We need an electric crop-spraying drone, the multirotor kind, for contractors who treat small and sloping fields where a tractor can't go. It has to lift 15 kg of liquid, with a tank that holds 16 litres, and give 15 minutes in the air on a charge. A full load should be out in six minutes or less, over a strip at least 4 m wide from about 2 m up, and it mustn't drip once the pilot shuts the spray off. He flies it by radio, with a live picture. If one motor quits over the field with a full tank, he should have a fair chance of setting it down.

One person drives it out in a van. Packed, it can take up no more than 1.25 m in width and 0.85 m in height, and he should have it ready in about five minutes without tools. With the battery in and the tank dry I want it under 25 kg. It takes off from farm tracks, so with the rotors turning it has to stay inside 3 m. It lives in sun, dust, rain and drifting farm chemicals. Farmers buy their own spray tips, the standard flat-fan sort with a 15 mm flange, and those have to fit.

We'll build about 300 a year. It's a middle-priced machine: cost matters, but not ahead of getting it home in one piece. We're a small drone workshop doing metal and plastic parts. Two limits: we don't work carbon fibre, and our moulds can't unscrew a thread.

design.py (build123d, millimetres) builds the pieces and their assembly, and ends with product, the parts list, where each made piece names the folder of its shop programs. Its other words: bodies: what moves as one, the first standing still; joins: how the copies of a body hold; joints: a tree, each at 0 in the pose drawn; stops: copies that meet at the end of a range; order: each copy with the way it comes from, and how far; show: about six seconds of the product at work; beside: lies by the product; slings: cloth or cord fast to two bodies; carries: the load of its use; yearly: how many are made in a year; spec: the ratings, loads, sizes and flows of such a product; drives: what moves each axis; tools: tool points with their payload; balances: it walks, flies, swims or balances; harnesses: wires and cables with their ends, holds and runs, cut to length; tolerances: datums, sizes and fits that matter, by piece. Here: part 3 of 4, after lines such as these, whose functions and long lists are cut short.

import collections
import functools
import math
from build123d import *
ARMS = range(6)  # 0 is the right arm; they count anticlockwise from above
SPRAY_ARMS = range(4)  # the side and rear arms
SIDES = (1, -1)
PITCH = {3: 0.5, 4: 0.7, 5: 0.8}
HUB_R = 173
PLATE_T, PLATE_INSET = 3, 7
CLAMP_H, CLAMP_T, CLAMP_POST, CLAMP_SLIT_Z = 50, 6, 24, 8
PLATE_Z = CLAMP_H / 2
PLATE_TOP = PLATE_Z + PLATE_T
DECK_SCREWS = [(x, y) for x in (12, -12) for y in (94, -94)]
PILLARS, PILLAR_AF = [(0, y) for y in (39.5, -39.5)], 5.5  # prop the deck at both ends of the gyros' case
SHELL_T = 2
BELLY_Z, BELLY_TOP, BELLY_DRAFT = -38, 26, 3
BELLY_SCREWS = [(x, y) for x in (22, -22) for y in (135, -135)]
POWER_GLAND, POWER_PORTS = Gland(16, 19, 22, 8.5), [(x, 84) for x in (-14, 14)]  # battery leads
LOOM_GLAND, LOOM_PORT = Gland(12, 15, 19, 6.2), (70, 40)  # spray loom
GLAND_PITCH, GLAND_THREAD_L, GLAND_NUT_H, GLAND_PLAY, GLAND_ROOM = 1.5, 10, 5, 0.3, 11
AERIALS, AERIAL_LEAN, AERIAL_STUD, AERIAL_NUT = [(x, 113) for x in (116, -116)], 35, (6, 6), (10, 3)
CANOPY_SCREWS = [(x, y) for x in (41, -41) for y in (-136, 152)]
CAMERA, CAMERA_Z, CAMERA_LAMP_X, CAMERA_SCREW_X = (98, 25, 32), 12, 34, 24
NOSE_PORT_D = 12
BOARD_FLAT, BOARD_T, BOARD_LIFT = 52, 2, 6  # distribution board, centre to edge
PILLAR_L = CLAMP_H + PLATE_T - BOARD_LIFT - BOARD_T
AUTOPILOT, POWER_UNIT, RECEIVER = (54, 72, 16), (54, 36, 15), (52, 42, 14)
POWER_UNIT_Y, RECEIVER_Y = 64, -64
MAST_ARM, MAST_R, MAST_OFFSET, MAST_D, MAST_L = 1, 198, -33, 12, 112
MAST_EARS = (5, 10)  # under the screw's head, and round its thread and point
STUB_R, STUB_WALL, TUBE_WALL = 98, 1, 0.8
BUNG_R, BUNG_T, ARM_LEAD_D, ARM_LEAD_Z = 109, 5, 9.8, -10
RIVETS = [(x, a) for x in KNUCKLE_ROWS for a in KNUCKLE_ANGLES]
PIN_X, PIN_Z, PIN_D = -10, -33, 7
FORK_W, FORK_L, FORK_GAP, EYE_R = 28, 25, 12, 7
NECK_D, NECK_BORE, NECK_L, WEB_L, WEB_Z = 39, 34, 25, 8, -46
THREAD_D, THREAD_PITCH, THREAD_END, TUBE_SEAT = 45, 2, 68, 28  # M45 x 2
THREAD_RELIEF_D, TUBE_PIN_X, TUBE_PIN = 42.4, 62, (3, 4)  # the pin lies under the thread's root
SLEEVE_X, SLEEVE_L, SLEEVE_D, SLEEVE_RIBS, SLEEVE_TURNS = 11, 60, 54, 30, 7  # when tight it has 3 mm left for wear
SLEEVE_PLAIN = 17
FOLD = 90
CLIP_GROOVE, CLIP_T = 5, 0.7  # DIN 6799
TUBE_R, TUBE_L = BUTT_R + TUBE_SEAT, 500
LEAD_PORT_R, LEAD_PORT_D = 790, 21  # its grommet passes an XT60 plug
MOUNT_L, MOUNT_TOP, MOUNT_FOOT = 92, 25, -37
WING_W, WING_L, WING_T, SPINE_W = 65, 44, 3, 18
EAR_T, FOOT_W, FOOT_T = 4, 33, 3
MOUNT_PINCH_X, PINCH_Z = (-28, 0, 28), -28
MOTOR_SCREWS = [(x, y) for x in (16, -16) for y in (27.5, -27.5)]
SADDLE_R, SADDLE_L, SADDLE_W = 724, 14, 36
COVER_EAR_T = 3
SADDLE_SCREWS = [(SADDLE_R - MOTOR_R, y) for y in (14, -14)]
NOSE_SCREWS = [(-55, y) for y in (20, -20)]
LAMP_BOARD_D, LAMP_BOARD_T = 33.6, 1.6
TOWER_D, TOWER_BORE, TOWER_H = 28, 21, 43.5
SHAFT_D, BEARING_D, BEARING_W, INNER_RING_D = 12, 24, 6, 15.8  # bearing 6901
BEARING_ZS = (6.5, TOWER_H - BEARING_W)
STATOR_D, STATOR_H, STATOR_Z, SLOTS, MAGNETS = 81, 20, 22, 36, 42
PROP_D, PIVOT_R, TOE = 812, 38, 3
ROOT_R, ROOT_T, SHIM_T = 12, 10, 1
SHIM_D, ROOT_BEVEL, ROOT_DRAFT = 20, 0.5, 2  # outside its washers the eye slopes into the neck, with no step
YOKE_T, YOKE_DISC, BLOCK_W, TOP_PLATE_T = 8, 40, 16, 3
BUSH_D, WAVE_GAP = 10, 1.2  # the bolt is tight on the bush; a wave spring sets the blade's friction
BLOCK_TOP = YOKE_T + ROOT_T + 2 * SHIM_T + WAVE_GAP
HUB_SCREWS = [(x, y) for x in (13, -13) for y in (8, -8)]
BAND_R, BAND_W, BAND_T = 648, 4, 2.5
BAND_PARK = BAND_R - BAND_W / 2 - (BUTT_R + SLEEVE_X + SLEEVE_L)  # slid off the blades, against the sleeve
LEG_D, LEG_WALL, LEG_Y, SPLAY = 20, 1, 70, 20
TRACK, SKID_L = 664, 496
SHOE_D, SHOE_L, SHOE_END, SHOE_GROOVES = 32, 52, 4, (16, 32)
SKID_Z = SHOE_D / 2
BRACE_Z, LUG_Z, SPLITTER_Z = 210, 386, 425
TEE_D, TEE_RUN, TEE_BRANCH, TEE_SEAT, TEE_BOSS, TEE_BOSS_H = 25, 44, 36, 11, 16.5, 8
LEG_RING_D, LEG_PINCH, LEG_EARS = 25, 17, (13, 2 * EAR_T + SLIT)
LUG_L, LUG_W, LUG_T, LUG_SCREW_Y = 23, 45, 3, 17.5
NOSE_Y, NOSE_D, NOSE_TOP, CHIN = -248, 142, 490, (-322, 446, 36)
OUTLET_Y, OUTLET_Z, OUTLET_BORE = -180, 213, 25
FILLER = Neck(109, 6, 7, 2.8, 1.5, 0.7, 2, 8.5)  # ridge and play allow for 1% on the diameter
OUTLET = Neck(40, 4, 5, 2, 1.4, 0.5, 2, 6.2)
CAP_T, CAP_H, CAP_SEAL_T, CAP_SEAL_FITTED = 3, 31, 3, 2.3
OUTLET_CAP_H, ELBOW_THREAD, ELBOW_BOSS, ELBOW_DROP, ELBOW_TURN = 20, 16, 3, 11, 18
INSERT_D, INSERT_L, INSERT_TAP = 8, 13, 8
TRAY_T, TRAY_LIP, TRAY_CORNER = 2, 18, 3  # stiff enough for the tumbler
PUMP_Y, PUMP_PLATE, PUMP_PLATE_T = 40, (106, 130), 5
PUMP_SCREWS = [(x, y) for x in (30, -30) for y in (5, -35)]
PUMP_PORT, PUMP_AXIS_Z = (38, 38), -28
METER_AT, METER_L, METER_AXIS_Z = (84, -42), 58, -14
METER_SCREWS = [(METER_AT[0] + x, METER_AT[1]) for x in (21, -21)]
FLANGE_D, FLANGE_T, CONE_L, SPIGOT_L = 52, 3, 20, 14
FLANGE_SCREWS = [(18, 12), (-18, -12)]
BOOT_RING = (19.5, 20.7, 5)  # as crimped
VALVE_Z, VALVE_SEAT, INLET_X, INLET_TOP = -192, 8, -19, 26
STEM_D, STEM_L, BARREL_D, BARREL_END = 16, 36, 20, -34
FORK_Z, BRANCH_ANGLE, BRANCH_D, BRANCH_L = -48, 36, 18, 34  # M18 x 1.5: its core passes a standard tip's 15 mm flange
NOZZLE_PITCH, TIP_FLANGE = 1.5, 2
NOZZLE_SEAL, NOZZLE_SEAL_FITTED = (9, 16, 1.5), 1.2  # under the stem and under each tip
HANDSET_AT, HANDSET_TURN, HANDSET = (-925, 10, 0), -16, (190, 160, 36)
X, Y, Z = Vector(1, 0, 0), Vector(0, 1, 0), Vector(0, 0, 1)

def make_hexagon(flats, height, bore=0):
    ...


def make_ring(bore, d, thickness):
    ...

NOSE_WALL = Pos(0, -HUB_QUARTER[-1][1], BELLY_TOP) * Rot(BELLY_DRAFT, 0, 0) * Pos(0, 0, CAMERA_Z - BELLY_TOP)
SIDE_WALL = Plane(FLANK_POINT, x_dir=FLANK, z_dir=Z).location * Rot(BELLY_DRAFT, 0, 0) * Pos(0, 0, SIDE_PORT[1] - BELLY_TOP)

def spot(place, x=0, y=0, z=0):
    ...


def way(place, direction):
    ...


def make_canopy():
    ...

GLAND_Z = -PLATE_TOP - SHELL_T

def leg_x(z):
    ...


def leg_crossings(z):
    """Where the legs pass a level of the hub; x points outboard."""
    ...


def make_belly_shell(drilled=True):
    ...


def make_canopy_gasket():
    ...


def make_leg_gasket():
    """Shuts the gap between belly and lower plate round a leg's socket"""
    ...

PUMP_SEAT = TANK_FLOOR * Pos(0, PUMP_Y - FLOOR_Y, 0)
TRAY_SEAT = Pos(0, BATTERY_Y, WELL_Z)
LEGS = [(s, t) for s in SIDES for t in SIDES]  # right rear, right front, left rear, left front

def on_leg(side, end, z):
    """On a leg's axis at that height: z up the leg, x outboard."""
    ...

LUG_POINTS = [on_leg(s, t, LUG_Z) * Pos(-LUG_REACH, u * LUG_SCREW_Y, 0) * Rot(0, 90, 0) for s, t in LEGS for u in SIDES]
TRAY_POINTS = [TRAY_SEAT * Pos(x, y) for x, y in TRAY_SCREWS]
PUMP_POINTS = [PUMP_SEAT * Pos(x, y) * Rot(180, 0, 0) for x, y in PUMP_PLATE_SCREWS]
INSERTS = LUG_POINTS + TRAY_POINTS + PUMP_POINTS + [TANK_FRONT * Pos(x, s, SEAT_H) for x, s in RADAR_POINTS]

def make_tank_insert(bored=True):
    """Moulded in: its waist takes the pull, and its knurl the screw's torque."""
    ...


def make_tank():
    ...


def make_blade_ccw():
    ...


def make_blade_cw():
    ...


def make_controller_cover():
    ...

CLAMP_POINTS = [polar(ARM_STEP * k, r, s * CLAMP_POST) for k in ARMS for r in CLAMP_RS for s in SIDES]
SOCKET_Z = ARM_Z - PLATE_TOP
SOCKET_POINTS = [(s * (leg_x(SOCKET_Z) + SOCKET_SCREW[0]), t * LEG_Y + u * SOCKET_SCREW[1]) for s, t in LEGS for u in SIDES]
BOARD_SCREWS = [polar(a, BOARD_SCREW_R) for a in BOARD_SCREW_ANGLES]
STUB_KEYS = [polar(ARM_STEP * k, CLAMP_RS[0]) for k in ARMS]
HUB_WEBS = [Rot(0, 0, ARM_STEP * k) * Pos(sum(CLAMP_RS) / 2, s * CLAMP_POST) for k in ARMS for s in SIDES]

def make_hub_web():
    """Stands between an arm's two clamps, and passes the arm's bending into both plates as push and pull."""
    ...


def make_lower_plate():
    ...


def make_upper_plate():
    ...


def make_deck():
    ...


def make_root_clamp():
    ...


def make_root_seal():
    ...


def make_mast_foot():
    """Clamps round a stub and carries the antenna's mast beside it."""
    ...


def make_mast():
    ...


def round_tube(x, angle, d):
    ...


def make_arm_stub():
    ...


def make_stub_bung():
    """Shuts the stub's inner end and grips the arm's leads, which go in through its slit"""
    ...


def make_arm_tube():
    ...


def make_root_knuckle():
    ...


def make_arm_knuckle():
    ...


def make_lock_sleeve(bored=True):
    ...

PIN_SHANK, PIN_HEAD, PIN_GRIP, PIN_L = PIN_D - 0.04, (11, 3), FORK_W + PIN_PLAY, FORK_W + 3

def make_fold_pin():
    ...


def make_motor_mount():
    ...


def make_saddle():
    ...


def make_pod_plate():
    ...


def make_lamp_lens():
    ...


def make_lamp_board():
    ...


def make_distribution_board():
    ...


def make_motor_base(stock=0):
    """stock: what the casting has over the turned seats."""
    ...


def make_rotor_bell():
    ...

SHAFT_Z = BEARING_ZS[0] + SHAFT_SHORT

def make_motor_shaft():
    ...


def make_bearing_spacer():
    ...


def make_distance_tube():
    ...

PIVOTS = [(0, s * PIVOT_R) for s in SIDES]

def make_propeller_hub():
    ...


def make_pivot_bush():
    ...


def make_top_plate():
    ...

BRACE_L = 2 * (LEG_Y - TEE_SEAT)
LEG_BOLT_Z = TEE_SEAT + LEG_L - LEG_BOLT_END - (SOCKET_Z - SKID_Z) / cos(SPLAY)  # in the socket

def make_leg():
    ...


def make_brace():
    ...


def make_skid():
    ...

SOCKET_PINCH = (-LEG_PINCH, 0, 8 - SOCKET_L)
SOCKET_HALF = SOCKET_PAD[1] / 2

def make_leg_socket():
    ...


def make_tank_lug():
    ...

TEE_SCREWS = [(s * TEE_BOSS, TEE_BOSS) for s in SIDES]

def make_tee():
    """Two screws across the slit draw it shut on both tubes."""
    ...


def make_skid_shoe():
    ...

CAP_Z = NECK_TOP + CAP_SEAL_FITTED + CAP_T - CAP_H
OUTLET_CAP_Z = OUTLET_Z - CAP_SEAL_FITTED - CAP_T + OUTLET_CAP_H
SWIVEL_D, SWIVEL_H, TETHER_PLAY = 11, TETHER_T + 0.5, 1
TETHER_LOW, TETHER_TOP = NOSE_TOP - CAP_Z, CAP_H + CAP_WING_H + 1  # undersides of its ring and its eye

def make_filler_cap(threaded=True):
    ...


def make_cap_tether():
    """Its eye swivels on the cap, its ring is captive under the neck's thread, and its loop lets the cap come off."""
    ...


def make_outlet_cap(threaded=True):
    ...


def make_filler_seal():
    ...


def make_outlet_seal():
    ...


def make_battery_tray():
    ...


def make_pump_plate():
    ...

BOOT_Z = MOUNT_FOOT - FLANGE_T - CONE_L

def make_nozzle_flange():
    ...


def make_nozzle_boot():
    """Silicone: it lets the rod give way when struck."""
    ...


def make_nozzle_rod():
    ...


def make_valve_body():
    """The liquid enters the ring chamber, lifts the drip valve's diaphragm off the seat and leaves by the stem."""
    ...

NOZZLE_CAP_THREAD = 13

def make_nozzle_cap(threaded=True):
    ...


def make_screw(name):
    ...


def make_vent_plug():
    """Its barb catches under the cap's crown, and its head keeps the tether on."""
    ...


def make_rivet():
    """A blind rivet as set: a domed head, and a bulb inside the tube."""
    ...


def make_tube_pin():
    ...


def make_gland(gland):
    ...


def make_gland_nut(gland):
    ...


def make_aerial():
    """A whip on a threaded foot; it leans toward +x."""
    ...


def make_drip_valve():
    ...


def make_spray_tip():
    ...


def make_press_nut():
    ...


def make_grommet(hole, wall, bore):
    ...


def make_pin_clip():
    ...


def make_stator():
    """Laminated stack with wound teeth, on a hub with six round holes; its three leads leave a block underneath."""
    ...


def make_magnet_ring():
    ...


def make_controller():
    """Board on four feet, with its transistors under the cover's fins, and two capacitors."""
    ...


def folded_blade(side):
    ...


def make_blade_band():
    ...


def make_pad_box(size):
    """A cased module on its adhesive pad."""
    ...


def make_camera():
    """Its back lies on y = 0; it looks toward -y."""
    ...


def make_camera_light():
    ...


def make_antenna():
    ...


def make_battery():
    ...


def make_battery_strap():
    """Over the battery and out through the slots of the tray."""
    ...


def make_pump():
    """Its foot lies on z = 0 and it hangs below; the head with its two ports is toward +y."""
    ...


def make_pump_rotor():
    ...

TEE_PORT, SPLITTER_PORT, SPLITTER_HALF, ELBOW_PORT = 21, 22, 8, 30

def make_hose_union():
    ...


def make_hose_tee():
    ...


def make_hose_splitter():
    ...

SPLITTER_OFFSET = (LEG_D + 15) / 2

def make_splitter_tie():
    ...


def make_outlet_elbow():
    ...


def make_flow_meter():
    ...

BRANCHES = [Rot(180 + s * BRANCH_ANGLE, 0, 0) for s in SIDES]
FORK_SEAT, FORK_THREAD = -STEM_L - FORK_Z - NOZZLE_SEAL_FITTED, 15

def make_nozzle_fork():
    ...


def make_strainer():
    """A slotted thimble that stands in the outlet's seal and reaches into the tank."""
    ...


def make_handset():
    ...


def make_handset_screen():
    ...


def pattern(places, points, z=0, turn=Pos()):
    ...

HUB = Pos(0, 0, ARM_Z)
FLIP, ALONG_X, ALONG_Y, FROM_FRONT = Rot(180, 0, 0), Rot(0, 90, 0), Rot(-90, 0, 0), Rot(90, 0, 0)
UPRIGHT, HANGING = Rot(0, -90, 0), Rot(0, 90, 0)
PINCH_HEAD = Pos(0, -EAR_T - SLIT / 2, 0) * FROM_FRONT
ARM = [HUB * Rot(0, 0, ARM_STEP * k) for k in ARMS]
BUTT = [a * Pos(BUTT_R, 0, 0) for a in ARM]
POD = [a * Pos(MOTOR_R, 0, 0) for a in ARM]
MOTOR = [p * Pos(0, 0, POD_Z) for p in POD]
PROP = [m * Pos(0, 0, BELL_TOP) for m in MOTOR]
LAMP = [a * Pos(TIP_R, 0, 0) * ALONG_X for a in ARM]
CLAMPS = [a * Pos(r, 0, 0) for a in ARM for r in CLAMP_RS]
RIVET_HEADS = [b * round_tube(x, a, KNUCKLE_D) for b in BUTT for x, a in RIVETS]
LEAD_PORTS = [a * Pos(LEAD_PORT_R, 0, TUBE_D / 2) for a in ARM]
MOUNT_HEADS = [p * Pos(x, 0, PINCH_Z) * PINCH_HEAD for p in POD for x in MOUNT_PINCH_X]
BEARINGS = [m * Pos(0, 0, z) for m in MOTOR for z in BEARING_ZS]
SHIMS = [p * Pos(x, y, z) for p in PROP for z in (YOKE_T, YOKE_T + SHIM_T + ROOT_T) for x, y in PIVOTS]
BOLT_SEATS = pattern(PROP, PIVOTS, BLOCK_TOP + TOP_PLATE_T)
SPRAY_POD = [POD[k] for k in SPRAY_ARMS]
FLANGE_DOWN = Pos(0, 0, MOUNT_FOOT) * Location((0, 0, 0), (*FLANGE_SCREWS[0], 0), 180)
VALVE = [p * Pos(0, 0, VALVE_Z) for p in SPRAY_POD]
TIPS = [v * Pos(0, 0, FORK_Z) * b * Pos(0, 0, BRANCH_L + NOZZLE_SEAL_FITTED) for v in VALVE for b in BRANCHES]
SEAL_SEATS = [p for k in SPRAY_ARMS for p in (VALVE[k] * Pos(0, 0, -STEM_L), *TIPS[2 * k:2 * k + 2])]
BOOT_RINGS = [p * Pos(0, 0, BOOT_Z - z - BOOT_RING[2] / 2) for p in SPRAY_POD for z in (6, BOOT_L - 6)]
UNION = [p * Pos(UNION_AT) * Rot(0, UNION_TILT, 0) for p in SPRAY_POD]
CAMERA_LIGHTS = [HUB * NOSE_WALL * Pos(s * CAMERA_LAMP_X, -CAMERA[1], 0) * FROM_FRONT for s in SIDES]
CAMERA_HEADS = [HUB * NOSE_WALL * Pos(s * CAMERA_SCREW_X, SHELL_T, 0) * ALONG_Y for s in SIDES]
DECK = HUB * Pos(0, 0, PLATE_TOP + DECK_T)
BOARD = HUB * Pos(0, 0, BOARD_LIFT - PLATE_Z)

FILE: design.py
POWER_GLANDS, LOOM_SEAT = pattern([HUB], POWER_PORTS, GLAND_Z, FLIP), HUB * Pos(*LOOM_PORT, GLAND_Z) * FLIP
GLAND_NUT = Pos(0, 0, -SHELL_T - PLATE_T - GLAND_NUT_H)
AERIAL_FEET = [HUB * Pos(x, y, BELLY_Z) * Rot(0, 0, 180 * (x < 0)) * FLIP for x, y in AERIALS]
LEG_GASKETS = [HUB * Pos(0, 0, BELLY_Z + 0.6 * SHELL_T) * p for p in leg_crossings((BELLY_Z + SHELL_T - PLATE_TOP) / 2)]
MAST = ARM[MAST_ARM] * Pos(MAST_R, MAST_OFFSET, 4)
SOCKETS = [on_leg(s, t, SOCKET_Z) for s, t in LEGS]
LUGS = [on_leg(s, t, LUG_Z) for s, t in LEGS]
SHOES = [Pos(s * TRACK / 2, t * (SKID_L / 2 + SHOE_END - SHOE_L), SKID_Z) * Rot(-90 * t, 0, 0) for s, t in LEGS]
SKID_TEES = [on_leg(s, t, SKID_Z) * Plane.YZ.location for s, t in LEGS]
BRACE_TEES = [on_leg(s, t, BRACE_Z) * Plane((0, 0, 0), x_dir=Z * s * t, z_dir=X).location for s, t in LEGS]
SPLITTER = [Pos(s * leg_x(SPLITTER_Z), -LEG_Y - SPLITTER_OFFSET, SPLITTER_Z) * Rot(0, -s * SPLAY, 0) for s in SIDES]
CAP = Pos(0, NOSE_Y, CAP_Z)
OUTLET_CAP = Pos(0, OUTLET_Y, OUTLET_CAP_Z) * FLIP
ELBOW = Pos(0, OUTLET_Y, OUTLET_CAP_Z - OUTLET_CAP_H - ELBOW_BOSS) * Rot(0, 0, 180 + ELBOW_TURN)
PUMP = PUMP_SEAT * Pos(0, 0, -PUMP_PLATE_T)
METER = PUMP * Pos(METER_AT)
HOSE_TEE = METER * Pos(0, -METER_L / 2 - 12, METER_AXIS_Z)
PACK = TRAY_SEAT * Pos(0, 0, TRAY_T)
CANOPY_WELLS = pattern([HUB], CANOPY_SCREWS, PLATE_TOP + SHELL_T)
PUMP_FEET = pattern([PUMP], PUMP_SCREWS, -3, FLIP)
WIDE_WASHER = (5.3, 15, 1.2)  # ISO 7093 M5
SHAFT_WASHER = (5.3, 15, 2)  # DIN 7349 M5, thick enough to bridge the bearing's bore
PLAIN_WASHER = (4.3, 9, 0.8)  # ISO 7089 M4
TANK_WASHER = (4.3, 12, 1.6)  # DIN 7349 M4, thick enough to bridge a slot
WAVE_SPRING = (BUSH_D + 0.2, 16, WAVE_GAP)
WELL_WASHER = (3, 6, 1)

SCREWS = {"Clamp foot screw": "ISO4762 M3x10", "Clamp top screw": "ISO4762 M3x10", "Clamp pinch screw": "ISO4762 M3x30",
          "Board screw": "ISO4762 M3x14", "Belly screw": "TAPPING 2.9x9.5", "Deck screw": "ISO7380 M3x8",
          "Canopy screw": "ISO4762 M3x8", "Camera screw": "ISO7380 M3x8", "Mast screw": "TAPPING 2.9x16",
          "Mount key screw": "ISO7380 M3x8", "Saddle pinch screw": "ISO4762 M3x10", "Mount pinch screw": "ISO4762 M3x10",
          "Motor screw": "ISO4762 M4x12", "Cover screw": "ISO4762 M3x10", "Cover nose screw": "ISO7380 M3x6",
          "Shaft screw": "ISO7380 M5x10", "Hub screw": "ISO4762 M3x14", "Blade bolt": "ISO4762 M5x25",
          "Socket screw": "ISO4762 M5x12", "Socket pinch screw": "ISO4762 M3x10", "Tee screw": "TAPPING 2.9x16",
          "Lug pinch screw": "ISO4762 M3x10", "Lug screw": "ISO4762 M4x10", "Tray screw": "ISO4762 M4x10",
          "Pump plate screw": "ISO4762 M4x12", "Pump screw": "ISO4762 M4x8", "Meter screw": "ISO4762 M3x6",
          "Flange screw": "ISO4762 M3x6", "Stub key screw": "ISO4762 M3x10", "Leg bolt": "ISO4762 M4x40",
          "Pillar screw": "ISO4762 M3x16"}


def copies(piece, places, shift=Pos()):
    return [p * shift * piece for p in places]


def screws(name, places, shift=Pos()):
    return copies(make_screw(SCREWS[name]), places, shift)


if __name__ == "__main__":
    assembly = Compound(children=[
        HUB * Pos(0, 0, -PLATE_TOP) * make_lower_plate(),  # Lower plate-1
        HUB * Pos(0, 0, PLATE_Z) * make_upper_plate(),  # Upper plate-1
        HUB * Pos(0, 0, PLATE_TOP) * make_deck(),  # Deck-1
        HUB * make_belly_shell(),  # Belly shell-1
        HUB * Pos(0, 0, BELLY_TOP) * make_canopy_gasket(),  # Canopy gasket-1
        HUB * make_canopy(),  # Canopy-1
        *copies(make_root_clamp(), CLAMPS),  # Root clamp
        *copies(make_hub_web(), [HUB * web for web in HUB_WEBS], Pos(0, PLATE_T / 2, 0) * FROM_FRONT),  # Hub web
        *screws("Clamp foot screw", pattern([HUB], CLAMP_POINTS, -PLATE_TOP, FLIP)),  # Clamp foot screw
        *screws("Clamp top screw", CLAMPS, Pos(0, -CLAMP_POST, PLATE_TOP)),  # Clamp top screw
        *screws("Clamp pinch screw", CLAMPS, Pos(0, CLAMP_POST, PLATE_TOP)),  # Clamp pinch screw
        *screws("Stub key screw", pattern([HUB], STUB_KEYS, PLATE_TOP)),  # Stub key screw
        *screws("Belly screw", pattern([HUB], BELLY_SCREWS, -PLATE_Z)),  # Belly screw
        *screws("Deck screw", pattern([DECK], DECK_SCREWS + PILLARS)),  # Deck screw
        *copies(make_ring(*WELL_WASHER), CANOPY_WELLS),  # Canopy washer
        *screws("Canopy screw", CANOPY_WELLS, Pos(0, 0, WELL_WASHER[2])),  # Canopy screw
        *copies(make_press_nut(), pattern([HUB], DECK_SCREWS + CANOPY_SCREWS, PLATE_Z, FLIP)),  # Press nut
        *copies(make_gland(POWER_GLAND), POWER_GLANDS),  # Power gland
        *copies(make_gland_nut(POWER_GLAND), POWER_GLANDS, GLAND_NUT),  # Power gland nut
        LOOM_SEAT * make_gland(LOOM_GLAND),  # Loom gland-1
        LOOM_SEAT * GLAND_NUT * make_gland_nut(LOOM_GLAND),  # Loom gland nut-1
        *copies(make_leg_gasket(), LEG_GASKETS),  # Leg gasket
        *copies(make_aerial(), AERIAL_FEET),  # Aerial
        *copies(make_hexagon(*AERIAL_NUT, AERIAL_STUD[0]), pattern([HUB], AERIALS, BELLY_Z + SHELL_T)),  # Aerial nut
        HUB * SIDE_WALL * FROM_FRONT * make_grommet(NOSE_PORT_D, SHELL_T, 2.8),  # Side grommet-1
        BOARD * make_distribution_board(),  # Distribution board-1
        *copies(make_ring(3.2, 6, BOARD_LIFT), pattern([HUB], BOARD_SCREWS + PILLARS, -PLATE_Z)),  # Board spacer
        *copies(make_hexagon(PILLAR_AF, PILLAR_L, 3), pattern([BOARD], PILLARS, BOARD_T)),  # Deck pillar
        *screws("Pillar screw", pattern([HUB], PILLARS, -PLATE_TOP, FLIP)),  # Pillar screw
        *screws("Board screw", pattern([BOARD], BOARD_SCREWS, BOARD_T)),  # Board screw
        *copies(make_press_nut(), pattern([HUB], BOARD_SCREWS, -PLATE_TOP, FLIP)),  # Board nut
        DECK * make_pad_box(AUTOPILOT),  # Flight controller-1
        DECK * Pos(0, POWER_UNIT_Y) * make_pad_box(POWER_UNIT),  # Power module-1
        DECK * Pos(0, RECEIVER_Y) * make_pad_box(RECEIVER),  # Receiver-1
        HUB * NOSE_WALL * make_camera(),  # Camera-1
        *copies(make_camera_light(), CAMERA_LIGHTS),  # Camera light
        *screws("Camera screw", CAMERA_HEADS),  # Camera screw
        ARM[MAST_ARM] * Pos(MAST_R, 0, 0) * make_mast_foot(),  # Mast foot-1
        *screws("Mast screw", [ARM[MAST_ARM] * Pos(MAST_R, EAR_T - MAST_EARS[0], PINCH_Z) * PINCH_HEAD]),  # Mast screw
        MAST * UPRIGHT * make_mast(),  # Mast-1
        MAST * Pos(0, 0, MAST_L) * make_antenna(),  # Satellite antenna-1

        *copies(make_root_seal(), ARM, Pos(HUB_R, 0, 0) * ALONG_X),  # Root seal
        *copies(make_arm_stub(), ARM, Pos(STUB_R, 0, 0)),  # Arm stub
        *copies(make_stub_bung(), ARM, Pos(BUNG_R, 0, 0) * ALONG_X),  # Stub bung
        *copies(make_root_knuckle(), BUTT),  # Root knuckle
        *copies(make_rivet(), RIVET_HEADS),  # Knuckle rivet
        *copies(make_fold_pin(), BUTT, Pos(PIN_X, -FORK_W / 2, PIN_Z) * ALONG_Y),  # Fold pin
        *copies(make_pin_clip(), BUTT, Pos(PIN_X, PIN_GRIP - FORK_W / 2, PIN_Z) * ALONG_Y),  # Pin clip
        *copies(make_arm_knuckle(), BUTT),  # Arm knuckle
        *copies(make_lock_sleeve(), BUTT, Pos(SLEEVE_X, 0, 0) * ALONG_X),  # Lock sleeve
        *copies(make_arm_tube(), ARM, Pos(TUBE_R, 0, 0)),  # Arm tube
        *copies(make_tube_pin(), BUTT, Pos(TUBE_PIN_X, THREAD_RELIEF_D / 2, 0) * ALONG_Y),  # Tube pin
        *copies(make_grommet(LEAD_PORT_D, 4.5, LEAD_PORT_D - 3), LEAD_PORTS),  # Arm grommet
        *copies(make_saddle(), ARM, Pos(SADDLE_R, 0, 0)),  # Saddle
        *screws("Saddle pinch screw", ARM, Pos(SADDLE_R, 0, PINCH_Z) * PINCH_HEAD),  # Saddle pinch screw
        *copies(make_motor_mount(), POD),  # Motor mount
        *screws("Mount pinch screw", MOUNT_HEADS),  # Mount pinch screw
        *screws("Mount key screw", POD, Pos(0, 0, MOUNT_TOP)),  # Mount key screw
        *copies(make_pod_plate(), POD, Pos(0, 0, MOUNT_TOP)),  # Pod plate
        *copies(make_press_nut(), pattern(POD, NOSE_SCREWS, MOUNT_TOP, FLIP)),  # Pod nut
        *copies(make_controller_cover(), MOTOR),  # Controller cover
        *copies(make_controller(), MOTOR),  # Motor controller
        *screws("Cover screw", pattern(MOTOR, SADDLE_SCREWS, COVER_EAR_T)),  # Cover screw
        *screws("Cover nose screw", pattern(MOTOR, NOSE_SCREWS, COVER_EAR_T)),  # Cover nose screw
        *copies(make_lamp_lens(), LAMP),  # Lamp lens
        *copies(make_lamp_board(), LAMP, Pos(0, 0, -1 - LAMP_BOARD_T)),  # Lamp board

        *copies(make_motor_base(), MOTOR),  # Motor base
        *screws("Motor screw", pattern(POD, MOTOR_SCREWS, MOUNT_TOP - WING_T, FLIP)),  # Motor screw
        *copies(make_stator(), MOTOR),  # Stator
        *copies(make_ring(INNER_RING_D + 0.1, BEARING_D, BEARING_W), BEARINGS),  # Bearing outer ring
        *copies(make_ring(SHAFT_D, INNER_RING_D, BEARING_W), BEARINGS),  # Bearing inner ring
        *copies(make_magnet_ring(), MOTOR),  # Magnet ring
        *copies(make_rotor_bell(), MOTOR),  # Rotor bell
        *copies(make_motor_shaft(), MOTOR, Pos(0, 0, SHAFT_Z)),  # Motor shaft
        *copies(make_bearing_spacer(), MOTOR, Pos(0, 0, TOWER_H)),  # Bearing spacer
        *copies(make_distance_tube(), MOTOR, Pos(0, 0, BEARING_ZS[0] + BEARING_W)),  # Distance tube
        *copies(make_ring(*SHAFT_WASHER), MOTOR, Pos(0, 0, BEARING_ZS[0] - SHAFT_WASHER[2])),  # Shaft washer
        *screws("Shaft screw", MOTOR, Pos(0, 0, BEARING_ZS[0] - SHAFT_WASHER[2]) * FLIP),  # Shaft screw
        *copies(make_propeller_hub(), PROP),  # Propeller hub
        *screws("Hub screw", pattern(PROP, HUB_SCREWS, YOKE_T)),  # Hub screw
        *copies(make_pivot_bush(), pattern(PROP, PIVOTS, YOKE_T)),  # Pivot bush
        *copies(make_ring(BUSH_D, SHIM_D, SHIM_T), SHIMS),  # Friction washer
        *copies(make_ring(*WAVE_SPRING), pattern(PROP, PIVOTS, BLOCK_TOP - WAVE_GAP)),  # Wave spring
        *copies(make_blade_ccw(), [p * folded_blade(s) for p in POD[0::2] for s in SIDES]),  # Blade CCW
        *copies(make_blade_cw(), [p * folded_blade(s) for p in POD[1::2] for s in SIDES]),  # Blade CW
        *copies(make_top_plate(), PROP, Pos(0, 0, BLOCK_TOP)),  # Top plate
        *copies(make_ring(*WIDE_WASHER), BOLT_SEATS),  # Bolt washer
        *screws("Blade bolt", BOLT_SEATS, Pos(0, 0, WIDE_WASHER[2])),  # Blade bolt
        *copies(make_blade_band(), [ARM[k] * Pos(BAND_R, 0, 0) * Rot(0, 0, 180 * k) for k in ARMS]),  # Blade band

        *copies(make_leg_socket(), SOCKETS),  # Leg socket
        *screws("Socket screw", pattern([HUB], SOCKET_POINTS, -PLATE_Z)),  # Socket screw
        *screws("Socket pinch screw", SOCKETS, Pos(SOCKET_PINCH) * PINCH_HEAD),  # Socket pinch screw
        *screws("Leg bolt", SOCKETS, Pos(0, -SOCKET_HALF, LEG_BOLT_Z) * FROM_FRONT),  # Leg bolt
        *copies(make_leg(), [on_leg(s, t, SKID_Z) * Pos(0, 0, TEE_SEAT) * UPRIGHT for s, t in LEGS]),  # Leg
        *copies(make_brace(), [Pos(s * leg_x(BRACE_Z), -BRACE_L / 2, BRACE_Z) * Rot(0, 0, 90) for s in SIDES]),  # Brace
        *copies(make_skid(), [Pos(s * TRACK / 2, -SKID_L / 2, SKID_Z) * Rot(0, 0, 90) for s in SIDES]),  # Skid
        *copies(make_skid_shoe(), SHOES),  # Skid shoe
        *copies(make_tee(), SKID_TEES + BRACE_TEES),  # Tee
        *screws("Tee screw", pattern(SKID_TEES + BRACE_TEES, TEE_SCREWS, TEE_BOSS_H)),  # Tee screw
        *copies(make_tank_lug(), LUGS),  # Tank lug
        *screws("Lug pinch screw", LUGS, Pos(LEG_PINCH, 0, 0) * PINCH_HEAD),  # Lug pinch screw
        *copies(make_ring(*PLAIN_WASHER), LUG_POINTS, Pos(0, 0, LUG_T)),  # Lug washer
        *screws("Lug screw", LUG_POINTS, Pos(0, 0, LUG_T + PLAIN_WASHER[2])),  # Lug screw

        make_tank(),  # Tank-1
        *copies(make_tank_insert(), INSERTS),  # Tank insert
        CAP * make_filler_cap(),  # Filler cap-1
        CAP * Pos(0, 0, CAP_H - CAP_T - CAP_SEAL_T) * make_filler_seal(),  # Filler seal-1
        CAP * make_cap_tether(),  # Cap tether-1
        CAP * Pos(0, 0, TETHER_TOP + SWIVEL_H) * make_vent_plug(),  # Vent plug-1
        OUTLET_CAP * make_outlet_cap(),  # Outlet cap-1
        OUTLET_CAP * Pos(0, 0, OUTLET_CAP_H - CAP_T - CAP_SEAL_T) * make_outlet_seal(),  # Outlet seal-1
        OUTLET_CAP * Pos(0, 0, OUTLET_CAP_H - CAP_T) * FLIP * make_strainer(),  # Strainer-1
        ELBOW * make_outlet_elbow(),  # Outlet elbow-1
        TRAY_SEAT * make_battery_tray(),  # Battery tray-1
        *copies(make_ring(*TANK_WASHER), TRAY_POINTS, Pos(0, 0, TRAY_T)),  # Tray washer
        *screws("Tray screw", TRAY_POINTS, Pos(0, 0, TRAY_T + TANK_WASHER[2])),  # Tray screw
        PACK * make_battery(),  # Battery-1
        TRAY_SEAT * make_battery_strap(),  # Battery strap-1
        PUMP * make_pump_plate(),  # Pump plate-1
        *copies(make_ring(*TANK_WASHER), PUMP_POINTS, Pos(0, 0, PUMP_PLATE_T)),  # Pump plate washer
        *screws("Pump plate screw", PUMP_POINTS, Pos(0, 0, PUMP_PLATE_T + TANK_WASHER[2])),  # Pump plate screw
        PUMP * make_pump(),  # Pump-1
        PUMP * make_pump_rotor(),  # Pump rotor-1
        *copies(make_ring(*PLAIN_WASHER), PUMP_FEET),  # Pump washer
        *screws("Pump screw", PUMP_FEET, Pos(0, 0, PLAIN_WASHER[2])),  # Pump screw
        METER * make_flow_meter(),  # Flow meter-1
        *screws("Meter screw", pattern([PUMP], METER_SCREWS, -3, FLIP)),  # Meter screw
        HOSE_TEE * make_hose_tee(),  # Hose tee-1
        *copies(make_hose_splitter(), SPLITTER),  # Hose splitter
        *copies(make_splitter_tie(), SPLITTER, Pos(0, SPLITTER_OFFSET, 8 - SPLITTER_PORT)),  # Splitter tie
        *copies(make_hose_union(), UNION),  # Hose union

        *copies(make_nozzle_flange(), SPRAY_POD, FLANGE_DOWN),  # Nozzle flange
        *screws("Flange screw", pattern(SPRAY_POD, FLANGE_SCREWS, MOUNT_FOOT - FLANGE_T, FLIP)),  # Flange screw
        *copies(make_nozzle_boot(), SPRAY_POD, Pos(0, 0, BOOT_Z) * HANGING),  # Nozzle boot
        *copies(make_ring(*BOOT_RING), BOOT_RINGS),  # Boot ring
        *copies(make_nozzle_rod(), VALVE, Pos(0, 0, VALVE_SEAT) * UPRIGHT),  # Nozzle rod
        *copies(make_valve_body(), VALVE),  # Valve body
        *copies(make_drip_valve(), VALVE, Pos(BARREL_END, 0, 0) * UPRIGHT),  # Drip valve
        *copies(make_nozzle_fork(), VALVE, Pos(0, 0, FORK_Z)),  # Nozzle fork
        *copies(make_ring(*NOZZLE_SEAL), SEAL_SEATS, Pos(0, 0, -NOZZLE_SEAL_FITTED)),  # Nozzle seal
        *copies(make_spray_tip(), TIPS),  # Spray tip
        *copies(make_nozzle_cap(), TIPS, Pos(0, 0, -NOZZLE_CAP_THREAD)),  # Nozzle cap

        Pos(HANDSET_AT) * Rot(0, 0, HANDSET_TURN) * make_handset(),  # Handset-1
        Pos(HANDSET_AT) * Rot(0, 0, HANDSET_TURN) * make_handset_screen(),  # Handset screen-1
    ])


# ======== Pieces
ALU, BLACK_ALU, NYLON, BLACK = "aluminium 6061-T6", "#1d1e21 anodised aluminium", "PA6-GF30", "#1b1c1f plastic"


def thread(male, d, pitch, start, end):
    return {"male": male, "d": d, "pitch": pitch, "from": start, "to": end}


MADE = {
    "Lower plate": ("phenolic laminate", BLACK), "Upper plate": ("phenolic laminate", BLACK),
    "Deck": ("phenolic laminate", BLACK),
    "Belly shell": ("ASA", BLACK), "Canopy gasket": ("foam", "black foam"), "Canopy": ("ASA", "#ee1430 plastic"),
    "Root clamp": (ALU, BLACK_ALU), "Distribution board": ("FR4", "black plastic"), "Mast foot": ("PA12", BLACK),
    "Mast": (ALU, BLACK_ALU),
    "Root seal": ("rubber NBR", "black rubber"), "Arm stub": (ALU, BLACK_ALU), "Root knuckle": (ALU, BLACK_ALU),
    "Fold pin": ("stainless steel 420", "stainless steel"), "Arm knuckle": ("aluminium 7075-T6", BLACK_ALU),
    "Leg gasket": ("foam", "black foam"), "Stub bung": ("rubber EPDM", "black rubber"),
    "Hub web": ("phenolic laminate", BLACK),
    "Pivot bush": ("stainless steel 303", "stainless steel"), "Distance tube": (ALU, "aluminium"),
    "Lock sleeve": (NYLON, "#2c2f35 plastic"),
    "Arm tube": (ALU, BLACK_ALU), "Saddle": (ALU, BLACK_ALU), "Motor mount": (ALU, BLACK_ALU),
    "Pod plate": ("aluminium 5052-H32", BLACK_ALU),
    "Controller cover": ("aluminium A380", "#17181a paint"), "Lamp lens": ("PC", "#eef2f6 plastic"),
    "Lamp board": ("FR4", "white plastic"),
    "Motor base": ("aluminium A380", "#17181a paint"), "Rotor bell": (ALU, BLACK_ALU),
    "Motor shaft": ("stainless steel 303", "stainless steel"),
    "Bearing spacer": (ALU, "aluminium"), "Propeller hub": (ALU, BLACK_ALU), "Top plate": (ALU, BLACK_ALU),
    "Blade CCW": (NYLON, "#4d525c plastic"), "Blade CW": (NYLON, "#4d525c plastic"),
    "Leg": ("aluminium 7075-T6", BLACK_ALU),
    "Leg socket": (ALU, BLACK_ALU), "Brace": (ALU, BLACK_ALU), "Skid": ("aluminium 7075-T6", BLACK_ALU),
    "Skid shoe": ("rubber EPDM", "black rubber"), "Tee": (NYLON, BLACK), "Tank lug": (ALU, BLACK_ALU),
    "Tank": ("HDPE", "#f1f5f8 plastic"), "Filler cap": ("PP", BLACK), "Filler seal": ("rubber EPDM", "black rubber"),
    "Cap tether": ("rubber EPDM", "#2c2f35 rubber"), "Outlet cap": ("PP", BLACK),
    "Outlet seal": ("rubber EPDM", "black rubber"),
    "Battery tray": ("aluminium 5052-H32", "aluminium"), "Pump plate": (ALU, BLACK_ALU),
    "Nozzle flange": (NYLON, BLACK), "Nozzle boot": ("silicone", "black rubber"), "Nozzle rod": (ALU, BLACK_ALU),
    "Valve body": (NYLON, BLACK), "Nozzle cap": ("acetal (POM)", "#ee1430 plastic")}

MOTOR_UNIT = "frameless outrunner motor 8120, 100 rpm/V 48 V 900 W"
PUMP_UNIT = "diaphragm pump with brushless motor 48 V 60 W, 5 L/min 0.35 MPa, IP67, with controller"
CAMERA_UNIT = "FPV camera with two LED lights 5 V 3 W"
HANDSET_UNIT = "radio handset 2.4 GHz with screen, guarded stop switch and its own battery"
BOUGHT = {  # what it is, material, finish, grams
    "Power gland": ("cable gland M16 x 1.5 for 5 to 10 mm, IP68", "PA6", BLACK, 7),
    "Power gland nut": ("gland lock nut M16 x 1.5", "PA6", BLACK, 1.3),
    "Loom gland": ("cable gland M12 x 1.5 for 3 to 6.5 mm, IP68", "PA6", BLACK, 4),
    "Loom gland nut": ("gland lock nut M12 x 1.5", "PA6", BLACK, 1),
    "Aerial": ("sealed bulkhead dipole aerial 2.4 GHz, M6 foot, with coax lead and U.FL plug", "ABS", BLACK, 8),
    "Side grommet": ("rubber grommet 12 x 2.8", "rubber EPDM", "black rubber", 0.7),
    "Arm grommet": ("rubber grommet 21 x 18", "rubber EPDM", "black rubber", 1),
    "Board spacer": ("nylon spacer 3.2 x 6 x 6", "PA6", "white plastic", 0.1),
    "Deck pillar": ("hexagon pillar M3 x 45, threaded at both ends", ALU, "aluminium", 2.5),
    "Knuckle rivet": ("sealed blind rivet ISO 15973 3.2 x 8, domed head", "aluminium 5052-H32", "aluminium", 0.3),
    "Tube pin": ("spring pin ISO 8752 3 x 4", "stainless spring steel 301", "stainless steel", 0.15),
    "Flight controller": ("agricultural flight controller 5 V 3 W with gyros, accelerometers and barometer", ALU,
                          "#55595f paint", 87),
    "Power module": ("power module 11-60 V to 5 V 3 A, fused, with voltage sensor", ALU, "#55595f paint", 41),
    "Receiver": ("radio and video receiver 2.4 GHz 5 V 1.5 W", "ABS", BLACK, 30),
    "Camera": (CAMERA_UNIT, "ABS", BLACK, 55), "Camera light": (CAMERA_UNIT, "PC", "#fffdf0 plastic", 2),
    "Satellite antenna": ("GNSS antenna with compass 5 V 0.5 W", "ASA", "white plastic", 45),
    "Motor controller": ("potted FOC motor controller 12S 80 A, with 12 V lamp output and stop on loss of pulses",
                         "PBT-GF30", "#1f5a34 plastic", 70),
    "Stator": (MOTOR_UNIT, "electrical steel M270-35A", "copper", 300),
    "Magnet ring": (MOTOR_UNIT, "mild steel S235", "#0e0f10 paint", 150),
    "Shaft washer": ("thick washer DIN 7349 5.3 x 15 x 2 A2", "stainless steel 304", "stainless steel", 2.4),
    "Bolt washer": ("wide washer ISO 7093 5.3 x 15 x 1.2 A2, blackened", "stainless steel 304", "blackened steel", 1.5),
    "Tray washer": ("thick washer DIN 7349 4.3 x 12 x 1.6 A2", "stainless steel 304", "stainless steel", 1.2),
    "Pump plate washer": ("thick washer DIN 7349 4.3 x 12 x 1.6 A2", "stainless steel 304", "stainless steel", 1.2),
    "Friction washer": ("nylon washer 10 x 20 x 1", "PA6", BLACK, 0.3),
    "Blade band": ("elastic rubber band 4 x 2.5", "rubber EPDM", "black rubber", 6),
    "Tank insert": ("blind mould-in insert M4, 8 x 13, knurled and waisted", "brass C360", "brass", 3.5),
    "Vent plug": ("push-in breather plug 8 mm", "TPE", BLACK, 1),
    "Strainer": ("thimble strainer 23 x 34, 100 mesh", "stainless steel 316", "stainless steel", 8),
    "Outlet elbow": ("push-fit swivel elbow M16 x 1.5 with captive face seal, for 12 mm hose", "acetal (POM)", BLACK, 20),
    "Battery": ("hard-cased lithium polymer battery 12S 44.4 V 22 Ah with handle, protection, thermistor, "
                "precharge switch and SB175 socket", "PC", "#e6e7e4 plastic", 6000),
    "Battery strap": ("hook-and-loop webbing strap 25 mm", "fabric", "black fabric", 15),
    "Pump": (PUMP_UNIT, NYLON, BLACK, 318), "Pump rotor": (PUMP_UNIT, "stainless steel 304", "black paint", 70),
    "Flow meter": ("turbine flow meter 5 V 0.1 W, 0.3-6 L/min, 8 mm push-fit", "acetal (POM)", BLACK, 30),
    "Hose tee": ("push-fit stem tee for 8 mm hose", "acetal (POM)", BLACK, 12),
    "Hose splitter": ("push-fit Y for 8 mm hose", "acetal (POM)", "#1f2f6b plastic", 12),
    "Splitter tie": ("cable tie 4 mm", "PA6", BLACK, 0.5),
    "Hose union": ("push-fit straight connector for 8 mm hose", "acetal (POM)", BLACK, 6),
    "Wave spring": ("wave spring 10.2 x 16, 2.3 free, 70 N at 1.2", "stainless spring steel 301", "stainless steel", 0.2),
    "Boot ring": ("crimp ring for 20 mm hose, 5 wide, blackened", "stainless steel 304", "blackened steel", 1.5),
    "Nozzle seal": ("sealing washer 9 x 16 x 1.5", "rubber FKM", "black rubber", 0.3),
    "Canopy washer": ("nylon sealing washer 3 x 6 x 1", "PA6", BLACK, 0.03),
    "Drip valve": ("anti-drip diaphragm cap 0.7 bar, M20 x 1.5", "acetal (POM)", BLACK, 7),
    "Nozzle fork": ("twin nozzle adapter, M16 x 1.5 to two M18 x 1.5", "PP", BLACK, 12),
    "Spray tip": ("flat-fan spray tip 110 degrees, 0.39 L/min at 3 bar", "acetal (POM)", "#f2d21b plastic", 1.2),
    "Handset": (HANDSET_UNIT, "ABS", BLACK, 600), "Handset screen": (HANDSET_UNIT, "glass", "#8792ad plastic", 50)}
# The nuts in the laminate plates are of the broaching kind, with a clinch nut's sizes
STANDARD = {"Press nut": "CLINCH M3", "Board nut": "CLINCH M3", "Pin clip": f"DIN6799 {CLIP_GROOVE}",
            "Pod nut": "CLINCH M3", "Pump washer": "ISO7089 M4", "Lug washer": "ISO7089 M4", "Aerial nut": "ISO4035 M6",
            "Bearing outer ring": "BEARING 6901", "Bearing inner ring": "BEARING 6901", **SCREWS}

THREADS = {
    "Arm knuckle": [thread(True, THREAD_D, THREAD_PITCH, (TUBE_SEAT, 0, 0), (THREAD_END, 0, 0))],
    "Lock sleeve": [thread(False, THREAD_D, THREAD_PITCH, (0, 0, SLEEVE_PLAIN), (0, 0, SLEEVE_L))],
    "Outlet cap": [thread(False, ELBOW_THREAD, NOZZLE_PITCH, (0, 0, OUTLET_CAP_H + ELBOW_BOSS),
                          (0, 0, OUTLET_CAP_H - CAP_T))],
    "Outlet elbow": [thread(True, ELBOW_THREAD, NOZZLE_PITCH, (0, 0, 0), (0, 0, 8))],
    "Valve body": [thread(True, STEM_D, NOZZLE_PITCH, (0, 0, 17 - STEM_L), (0, 0, -STEM_L)),
                   thread(True, BARREL_D, NOZZLE_PITCH, (BARREL_END + 7, 0, 0), (BARREL_END, 0, 0))],
    "Drip valve": [thread(False, BARREL_D, NOZZLE_PITCH, (0, 0, -6), (0, 0, 0))],
    "Nozzle fork": [thread(False, STEM_D, NOZZLE_PITCH, (0, 0, FORK_SEAT + FORK_THREAD), (0, 0, FORK_SEAT)),
                    *(thread(True, BRANCH_D, NOZZLE_PITCH, spot(b, z=BRANCH_L - 16), spot(b, z=BRANCH_L))
                      for b in BRANCHES)],
    "Nozzle cap": [thread(False, BRANCH_D, NOZZLE_PITCH, (0, 0, 0), (0, 0, NOZZLE_CAP_THREAD + TIP_FLANGE))],
    "Tank insert": [thread(False, 4, PITCH[4], (0, 0, 0), (0, 0, -INSERT_TAP))],
    "Aerial": [thread(True, AERIAL_STUD[0], 1, (0, 0, 0), (0, 0, -AERIAL_STUD[1]))],
    "Deck pillar": [thread(False, 3, PITCH[3], (0, 0, 0), (0, 0, PILLAR_L))],
    "Camera": [thread(False, 3, PITCH[3], (s * CAMERA_SCREW_X, 0, 0), (s * CAMERA_SCREW_X, -8, 0)) for s in SIDES]}
for name, gland in (("Power gland", POWER_GLAND), ("Loom gland", LOOM_GLAND)):
    THREADS[name] = [thread(True, gland.thread, GLAND_PITCH, (0, 0, 0), (0, 0, -GLAND_THREAD_L))]
    THREADS[f"{name} nut"] = [thread(False, gland.thread, GLAND_PITCH, (0, 0, 0), (0, 0, GLAND_NUT_H))]

pieces = {name: {"folder": name.lower().replace(" ", "_"), "material": material, "finish": finish}
          for name, (material, finish) in MADE.items()}
pieces |= {name: dict(zip(("bought", "material", "finish", "grams"), row)) for name, row in BOUGHT.items()}
pieces |= {name: {"bought": size, "finish": "stainless steel"} for name, size in STANDARD.items()}
for name, threads in THREADS.items():
    pieces[name]["threads"] = threads
pieces["Knuckle rivet"]["set"] = True


def one(name, k=0):
    return f"{name}-{k + 1}"


def some(name, count, k=0):
    """The copies of set k, where each set has count of them."""
    return [one(name, k * count + i) for i in range(count)]


def each(k, counts):
    return [copy for name, count in counts.items() for copy in some(name, count, k)]


def blades(k):
    return some("Blade CW" if k % 2 else "Blade CCW", 2, k // 2)


# ======== Bodies, joints and joins
bodies, joints, stops, drives = {"frame": []}, [], [], []
# Every screw in metal is set in thread locker, which is not listed
# "glue" is epoxy on tubes, retaining compound in the motors, foam pads under the modules and silicone at the lamps,
# which cuts free for a change; "tie" on the battery is a hook-and-loop strap
joins = [["Canopy gasket-1", "Belly shell-1", "glue"], ["Side grommet-1", "Belly shell-1", "press"],
         ["Mast foot-1", one("Arm stub", MAST_ARM), "clamp"], ["Mast-1", "Mast foot-1", "glue"],
         ["Satellite antenna-1", "Mast-1", "glue"],
         ["Vent plug-1", "Filler cap-1", "press"], ["Filler seal-1", "Filler cap-1", "press"],
         ["Strainer-1", "Outlet seal-1", "press"], ["Hose tee-1", "Flow meter-1", "press"],
         ["Battery strap-1", "Battery tray-1", "tie"], ["Battery strap-1", "Battery-1", "tie"],
         *([g, "Belly shell-1", "glue"] for g in some("Leg gasket", len(LEGS))),
         *([n, "Upper plate-1", "press"] for n in some("Press nut", 8)),
         *([n, "Lower plate-1", "press"] for n in some("Board nut", 3)),
         *([one(unit), "Deck-1", "glue"] for unit in ("Flight controller", "Power module", "Receiver"))]
for n in range(len(LEGS)):
    leg, skid = one("Leg", n), one("Skid", n // 2)
    joins += [[clamp, leg, "clamp"]
              for clamp in (one("Leg socket", n), one("Tank lug", n), one("Tee", n), one("Tee", n + 4))]
    joins += [[one("Tee", n), skid, "clamp"], [one("Tee", n + 4), one("Brace", n // 2), "clamp"],
              [one("Skid shoe", n), skid, "press"]]
for n in range(2):
    joins += [[one("Splitter tie", n), held, "tie"] for held in (one("Hose splitter", n), one("Leg", 2 * n + 1))]
for k in SPRAY_ARMS:
    joins += [[one(a, k), one(b, k), how] for a, b, how in (
        ("Nozzle boot", "Nozzle flange", "press"), ("Nozzle boot", "Nozzle rod", "press"),
        ("Nozzle rod", "Valve body", "glue"))]
    joins += [[ring, one("Nozzle boot", k), "crimp"] for ring in some("Boot ring", 2, k)]

UNLOCKED, SPREAD = 360 * SLEEVE_TURNS, 90 + TOE
UNSCREWED = 360 * ((THREAD_END - SLEEVE_X - SLEEVE_PLAIN) // THREAD_PITCH + 1)
for k in ARMS:
    n, out, across = k + 1, way(ARM[k], X), way(ARM[k], Y)
    arm, rotor, sleeve, band, fold = (f"{name} {n}" for name in ("arm", "rotor", "sleeve", "band", "fold"))
    bodies[arm] = each(k, {
        "Arm knuckle": 1, "Arm tube": 1, "Arm grommet": 1, "Saddle": 1, "Saddle pinch screw": 1, "Motor mount": 1,
        "Mount pinch screw": 3, "Pod plate": 1, "Pod nut": 2, "Controller cover": 1, "Motor controller": 1,
        "Cover screw": 2, "Cover nose screw": 2, "Lamp lens": 1, "Lamp board": 1, "Motor base": 1, "Motor screw": 4,
        "Stator": 1, "Bearing outer ring": 2, "Tube pin": 1, "Mount key screw": 1})
    if k in SPRAY_ARMS:
        bodies[arm] += each(k, {
            "Nozzle flange": 1, "Flange screw": 2, "Nozzle boot": 1, "Boot ring": 2, "Nozzle rod": 1, "Valve body": 1,
            "Drip valve": 1, "Nozzle seal": 3, "Nozzle fork": 1, "Spray tip": 2, "Nozzle cap": 2, "Hose union": 1})
    bodies[rotor] = each(k, {
        "Rotor bell": 1, "Magnet ring": 1, "Motor shaft": 1, "Bearing inner ring": 2, "Bearing spacer": 1,
        "Shaft washer": 1, "Shaft screw": 1, "Propeller hub": 1, "Hub screw": 4, "Pivot bush": 2, "Friction washer": 4,
        "Wave spring": 2, "Top plate": 1, "Bolt washer": 2, "Blade bolt": 2, "Distance tube": 1})
    bodies[sleeve], bodies[band] = [one("Lock sleeve", k)], [one("Blade band", k)]
    joins += [[clamp, one("Arm stub", k), "clamp"] for clamp in some("Root clamp", 2, k)]
    joins += [[nut, one("Pod plate", k), "press"] for nut in some("Pod nut", 2, k)]
    joins += [[ring, one("Motor base", k), "press"] for ring in some("Bearing outer ring", 2, k)]
    joins += [[rivet, one("Arm stub", k), "stake"] for rivet in some("Knuckle rivet", len(RIVETS), k)]
    joins += [[one(a, k), one(b, k), how] for a, b, how in (
        ("Root seal", "Arm stub", "press"), ("Root knuckle", "Arm stub", "glue"), ("Arm knuckle", "Arm tube", "glue"),
        ("Stub bung", "Arm stub", "press"), ("Tube pin", "Arm knuckle", "press"),
        ("Arm grommet", "Arm tube", "press"), ("Saddle", "Arm tube", "clamp"), ("Motor mount", "Arm tube", "clamp"),
        ("Motor controller", "Pod plate", "glue"), ("Lamp lens", "Arm tube", "glue"), ("Lamp board", "Lamp lens", "glue"),
        ("Stator", "Motor base", "glue"), ("Magnet ring", "Rotor bell", "glue"), ("Motor shaft", "Rotor bell", "press"))]
    joints += [
        {"name": fold, "type": "hinge", "on": "frame", "moves": arm, "at": spot(BUTT[k], PIN_X, 0, PIN_Z), "axis": across,
         "range": [0, FOLD], "after": {sleeve: UNLOCKED}, "holds_by": [one("Lock sleeve", k), one("Root knuckle", k)]},
        {"name": sleeve, "type": "screw", "on": arm, "moves": sleeve, "at": spot(BUTT[k], NECK_L), "axis": out,
         "pitch": THREAD_PITCH, "range": [0, UNSCREWED], "comes_out": True},
        # The band is stretched off the blades by hand and parked on the tube
        {"name": band, "type": "slide", "on": arm, "moves": band, "at": spot(ARM[k], BAND_R), "axis": -out,
         "range": [0, BAND_PARK], "holds_by": [one("Blade band", k), one("Arm tube", k)]},
        {"name": rotor, "type": "hinge", "on": arm, "moves": rotor, "at": spot(MOTOR[k], z=STATOR_Z), "axis": Z * (-1) ** k,
         "after": {band: BAND_PARK}}]
    stops += [{"joint": fold, "at": at, "between": [one("Arm knuckle", k), one("Root knuckle", k)]} for at in (0, FOLD)]
    stops += [{"joint": band, "at": BAND_PARK, "between": [one("Blade band", k), one("Lock sleeve", k)]}]
    # 100 rpm/V is 0.095 N m/A: 30 A without end, which is the motor's 900 W at 2500 rpm and 72 N, and 63 A for seconds.
    # With a full tank a rotor hovers on 62 N, at 2300 rpm and 2.4 N m; at 3600 rpm it takes 42 V and 5.9 N m, for 150 N.
    drives += [{"joint": rotor, "by": [one("Stator", k), one("Magnet ring", k)], "rated": 2.8, "peak": 6, "speed": 3600 * 6,
                "brake": False}]
    for s, letter, blade, washer in zip(SIDES, "ab", blades(k), some("Friction washer", 4, k)):
        pivot = f"blade {n}{letter}"
        bodies[pivot] = [blade]
        joints += [{"name": pivot, "type": "hinge", "on": rotor, "moves": pivot, "at": (POD[k] * folded_blade(s)).position,
                    "axis": -s * Z, "range": [0, 2 * SPREAD], "after": {band: BAND_PARK}, "holds_by": [washer, blade]}]
        stops += [{"joint": pivot, "at": at, "between": [blade, one("Propeller hub", k)]} for at in (0, 2 * SPREAD)]
bodies["filler cap"] = ["Filler cap-1", "Filler seal-1", "Vent plug-1"]
joints += [{"name": "filler", "type": "screw", "on": "frame", "moves": "filler cap", "at": CAP.position, "axis": Z,
            "pitch": FILLER.pitch, "range": [0, 360 * CAP_H // FILLER.pitch], "comes_out": True}]
bodies["pump rotor"] = ["Pump rotor-1"]
joints += [{"name": "pump", "type": "hinge", "on": "frame", "moves": "pump rotor", "at": spot(PUMP, 0, -25, PUMP_AXIS_Z),
            "axis": way(PUMP, Y)}]
drives += [{"joint": "pump", "by": ["Pump-1", "Pump rotor-1"], "rated": 0.16, "peak": 0.4, "speed": 3500 * 6,
            "brake": False}]


# ======== Order of assembly
def put(what, source=None, travel=40):
    step = {"put": [what] if isinstance(what, str) else what}
    return step if source is None else {**step, "from": source, "travel": travel}


def group(name, *steps):
    return {"group": name, "steps": list(steps)}


def landing_frame(n):
    """Skid, two legs and their brace; n is 0 on the right, 1 on the left."""
    place = on_leg(SIDES[n], 1, SKID_Z)
    up, out, front = way(place, Z), way(place, X), way(place, -Y)
    return [
        group(f"brace {n + 1}", put(one("Brace", n)), put(one("Tee", 2 * n + 4), Y), put(one("Tee", 2 * n + 5), -Y)),
        group(f"landing frame {n + 1}", put(one("Skid", n)), put(one("Tee", 2 * n), Y, 220),
              put(one("Tee", 2 * n + 1), -Y, 220),
              put(one("Skid shoe", 2 * n), Y, 60), put(one("Skid shoe", 2 * n + 1), -Y, 60), put(some("Leg", 2, n), up),
              put(f"@brace {n + 1}", up, 460), put(some("Tee screw", 4, n) + some("Tee screw", 4, n + 2), out),
              put(some("Tank lug", 2, n), up, 260), put(some("Leg socket", 2, n), up, 50),
              put(some("Leg bolt", 2, n), front, 45), put(some("Socket pinch screw", 2, n), front, 20)),
        put(f"@landing frame {n + 1}", -up, 60), put(some("Socket screw", 4, n), Z)]


def arm_steps(k):
    n, out, across = k + 1, way(ARM[k], X), way(ARM[k], Y)
    low, high = ([one(ring, 2 * k + i) for ring in ("Bearing outer ring", "Bearing inner ring")] for i in range(2))
    mast_foot = [put("Mast foot-1", -out, 120), put("Mast screw-1", -across)] * (k == MAST_ARM)
    return [
        put(one("Root seal", k), out),
        group(f"stub {n}", put(one("Arm stub", k)), put(one("Root knuckle", k), out, 70),
              *(put(rivet, way(BUTT[k] * round_tube(x, a, 0), Z))
                for rivet, (x, a) in zip(some("Knuckle rivet", len(RIVETS), k), RIVETS)), *mast_foot),
        put(f"@stub {n}", out, 100),
        group(f"bell {n}", put(one("Rotor bell", k)), put(one("Motor shaft", k), Z, 60), put(one("Magnet ring", k), -Z),
              put(one("Bearing spacer", k), -Z, 60)),
        group(f"motor {n}", put(one("Motor base", k)), put(high, Z), put(one("Stator", k), Z, 50), put(f"@bell {n}", Z, 60),
              put(one("Distance tube", k), -Z), put(low, -Z), put(one("Shaft washer", k), -Z),
              put(one("Shaft screw", k), -Z)),
        group(f"pod plate {n}", put(one("Pod plate", k)), put(some("Pod nut", 2, k), -Z)),
        group(f"lamp {n}", put(one("Lamp lens", k)), put(one("Lamp board", k), -out)),
        group(f"outer arm {n}", put(one("Arm tube", k)), put(one("Arm knuckle", k), -out, 50),
              put(one("Tube pin", k), across), put(one("Lock sleeve", k), out, 540),
              put(one("Saddle", k), out, 240), put(one("Motor mount", k), out, 100), put(one("Arm grommet", k), Z),
              put(one("Mount key screw", k), Z), put(f"@pod plate {n}", Z),
              put(f"@motor {n}", Z), put(some("Motor screw", 4, k), -Z), put(one("Motor controller", k), Z),
              put(one("Controller cover", k), Z),
              put(each(k, {"Cover screw": 2, "Cover nose screw": 2}), Z),
              put(each(k, {"Saddle pinch screw": 1, "Mount pinch screw": 3}), -across), put(f"@lamp {n}", out)),
        put(f"@outer arm {n}", out, 50), put(one("Fold pin", k), -across), put(one("Pin clip", k), -out, 12),
        put(one("Stub bung", k), -out, 20)]


def nozzle_steps(k):
    tips, seals = [way(TIPS[2 * k + i], Z) for i in range(2)], some("Nozzle seal", 3, k)
    return [
        put(one("Nozzle flange", k), -Z), put(some("Flange screw", 2, k), -Z), put(one("Nozzle boot", k), -Z),
        *(put(ring, -Z) for ring in some("Boot ring", 2, k)),  # slid on open, crimped once the rod is in
        group(f"nozzle {k + 1}", put(one("Valve body", k)), put(one("Nozzle rod", k), Z),
              put(one("Drip valve", k), way(ARM[k], -X)), put(seals[0], -Z), put(one("Nozzle fork", k), -Z),
              *(put(seal, tip) for seal, tip in zip(seals[1:], tips)),
              *(put(one(name, 2 * k + i), tips[i]) for i in range(2) for name in ("Spray tip", "Nozzle cap"))),
        put(f"@nozzle {k + 1}", -Z), put(one("Hose union", k), way(ARM[k], Y))]


def propeller_steps(k):
    washers = some("Friction washer", 4, k)
    return [put(one("Propeller hub", k), Z), put(some("Hub screw", 4, k), Z), put(some("Pivot bush", 2, k), Z),
            put(washers[:2], Z),
            *(put(blade, Z) for blade in blades(k)[::1 if k % 2 else -1]), put(washers[2:], Z),
            put(some("Wave spring", 2, k), Z), put(one("Top plate", k), Z),
            put(some("Bolt washer", 2, k), Z), put(some("Blade bolt", 2, k), Z),
            {"put": [one("Blade band", k)], "in_place": "wound"}]


order = [
    put("Lower plate-1"), put(some("Board nut", 3), -Z), put(some("Root clamp", 12), Z),
    put(some("Clamp foot screw", 24), -Z), put(some("Hub web", 12), Z, 60),
    put(some("Board spacer", 5), Z), put("Distribution board-1", Z, 60), put(some("Board screw", 3), Z),
    put(some("Deck pillar", 2), Z), put(some("Pillar screw", 2), -Z),
    group("belly", put("Belly shell-1"), put(["Camera-1", *some("Camera light", 2)], way(NOSE_WALL, -Y)),
          put(some("Camera screw", 2), way(NOSE_WALL, Y)), put(some("Aerial", 2), -Z), put(some("Aerial nut", 2), Z),
          put(some("Leg gasket", 4), Z, 70), put("Side grommet-1", way(SIDE_WALL, -Y))),
    put("@belly", -Z, 80), put(some("Belly screw", 4), Z),
    put([*some("Power gland", 2), "Loom gland-1"], -Z), put([*some("Power gland nut", 2), "Loom gland nut-1"], Z),
    *landing_frame(0), *landing_frame(1),
    *(step for k in ARMS for step in arm_steps(k)),
    group("upper plate", put("Upper plate-1"), put(some("Press nut", 8), -Z)), put("@upper plate", Z),
    put(some("Clamp top screw", 12), Z), put(some("Stub key screw", 6), Z), put(some("Clamp pinch screw", 12), Z),
    put("Deck-1", Z), put(some("Deck screw", 6), Z), put(["Flight controller-1", "Power module-1", "Receiver-1"], Z),
    put("Mast-1", Z), put("Satellite antenna-1", Z),
    group("outlet", put("Outlet cap-1"), put("Outlet seal-1", Z), put("Strainer-1", Z), put("Outlet elbow-1", -Z)),
    group("filler", put("Filler cap-1"), put("Filler seal-1", -Z)),
    group("tank", put(["Tank-1", *some("Tank insert", len(INSERTS))]),  # it leaves the mould with its inserts shut in
          put("Battery tray-1", Z, 60), put(some("Tray washer", 4), Z), put(some("Tray screw", 4), Z),
          put("Pump plate-1", way(PUMP, -Z)), put(some("Pump plate washer", 4), way(PUMP, -Z)),
          put(some("Pump plate screw", 4), way(PUMP, -Z)), put(["Pump-1", "Pump rotor-1"], way(PUMP, -Z)),
          put("Flow meter-1", way(PUMP, -Z)),
          put(some("Pump washer", 4), way(PUMP, -Z), 12),
          put(some("Pump screw", 4) + some("Meter screw", 2), way(PUMP, -Z), 12), put("Hose tee-1", way(PUMP, -Y), 20),
          put("@outlet", -Z, 50) | {"lead": OUTLET.pitch, "at": OUTLET_CAP.position},
          put("@filler", Z) | {"lead": FILLER.pitch, "at": CAP.position},
          {"put": ["Cap tether-1"], "in_place": "opened"},  # its rubber ring is stretched over the cap
          put("Vent plug-1", Z)),
    put("@tank", -Y, 480),
    *(put(some(name, 4, n), way(on_leg(s, 1, LUG_Z), X), 15)
      for n, s in enumerate(SIDES) for name in ("Lug washer", "Lug screw")),
    *(put(some("Lug pinch screw", 2, n), way(on_leg(s, 1, LUG_Z), -Y), 20) for n, s in enumerate(SIDES)),
    put(some("Hose splitter", 2), -Y), {"put": some("Splitter tie", 2), "in_place": "tied"},
    *(step for k in SPRAY_ARMS for step in nozzle_steps(k)),
    put("Canopy gasket-1", Z, 45), put("Canopy-1", Z, 45), put(some("Canopy washer", 4), Z),
    put(some("Canopy screw", 4), Z),
    *(step for k in ARMS for step in propeller_steps(k)),
    {"put": ["Battery-1"], "path": [[0, 0, 60], [0, 420, 0]]}, {"put": ["Battery strap-1"], "in_place": "threaded"},
    put(["Handset-1", "Handset screen-1"], Z)]
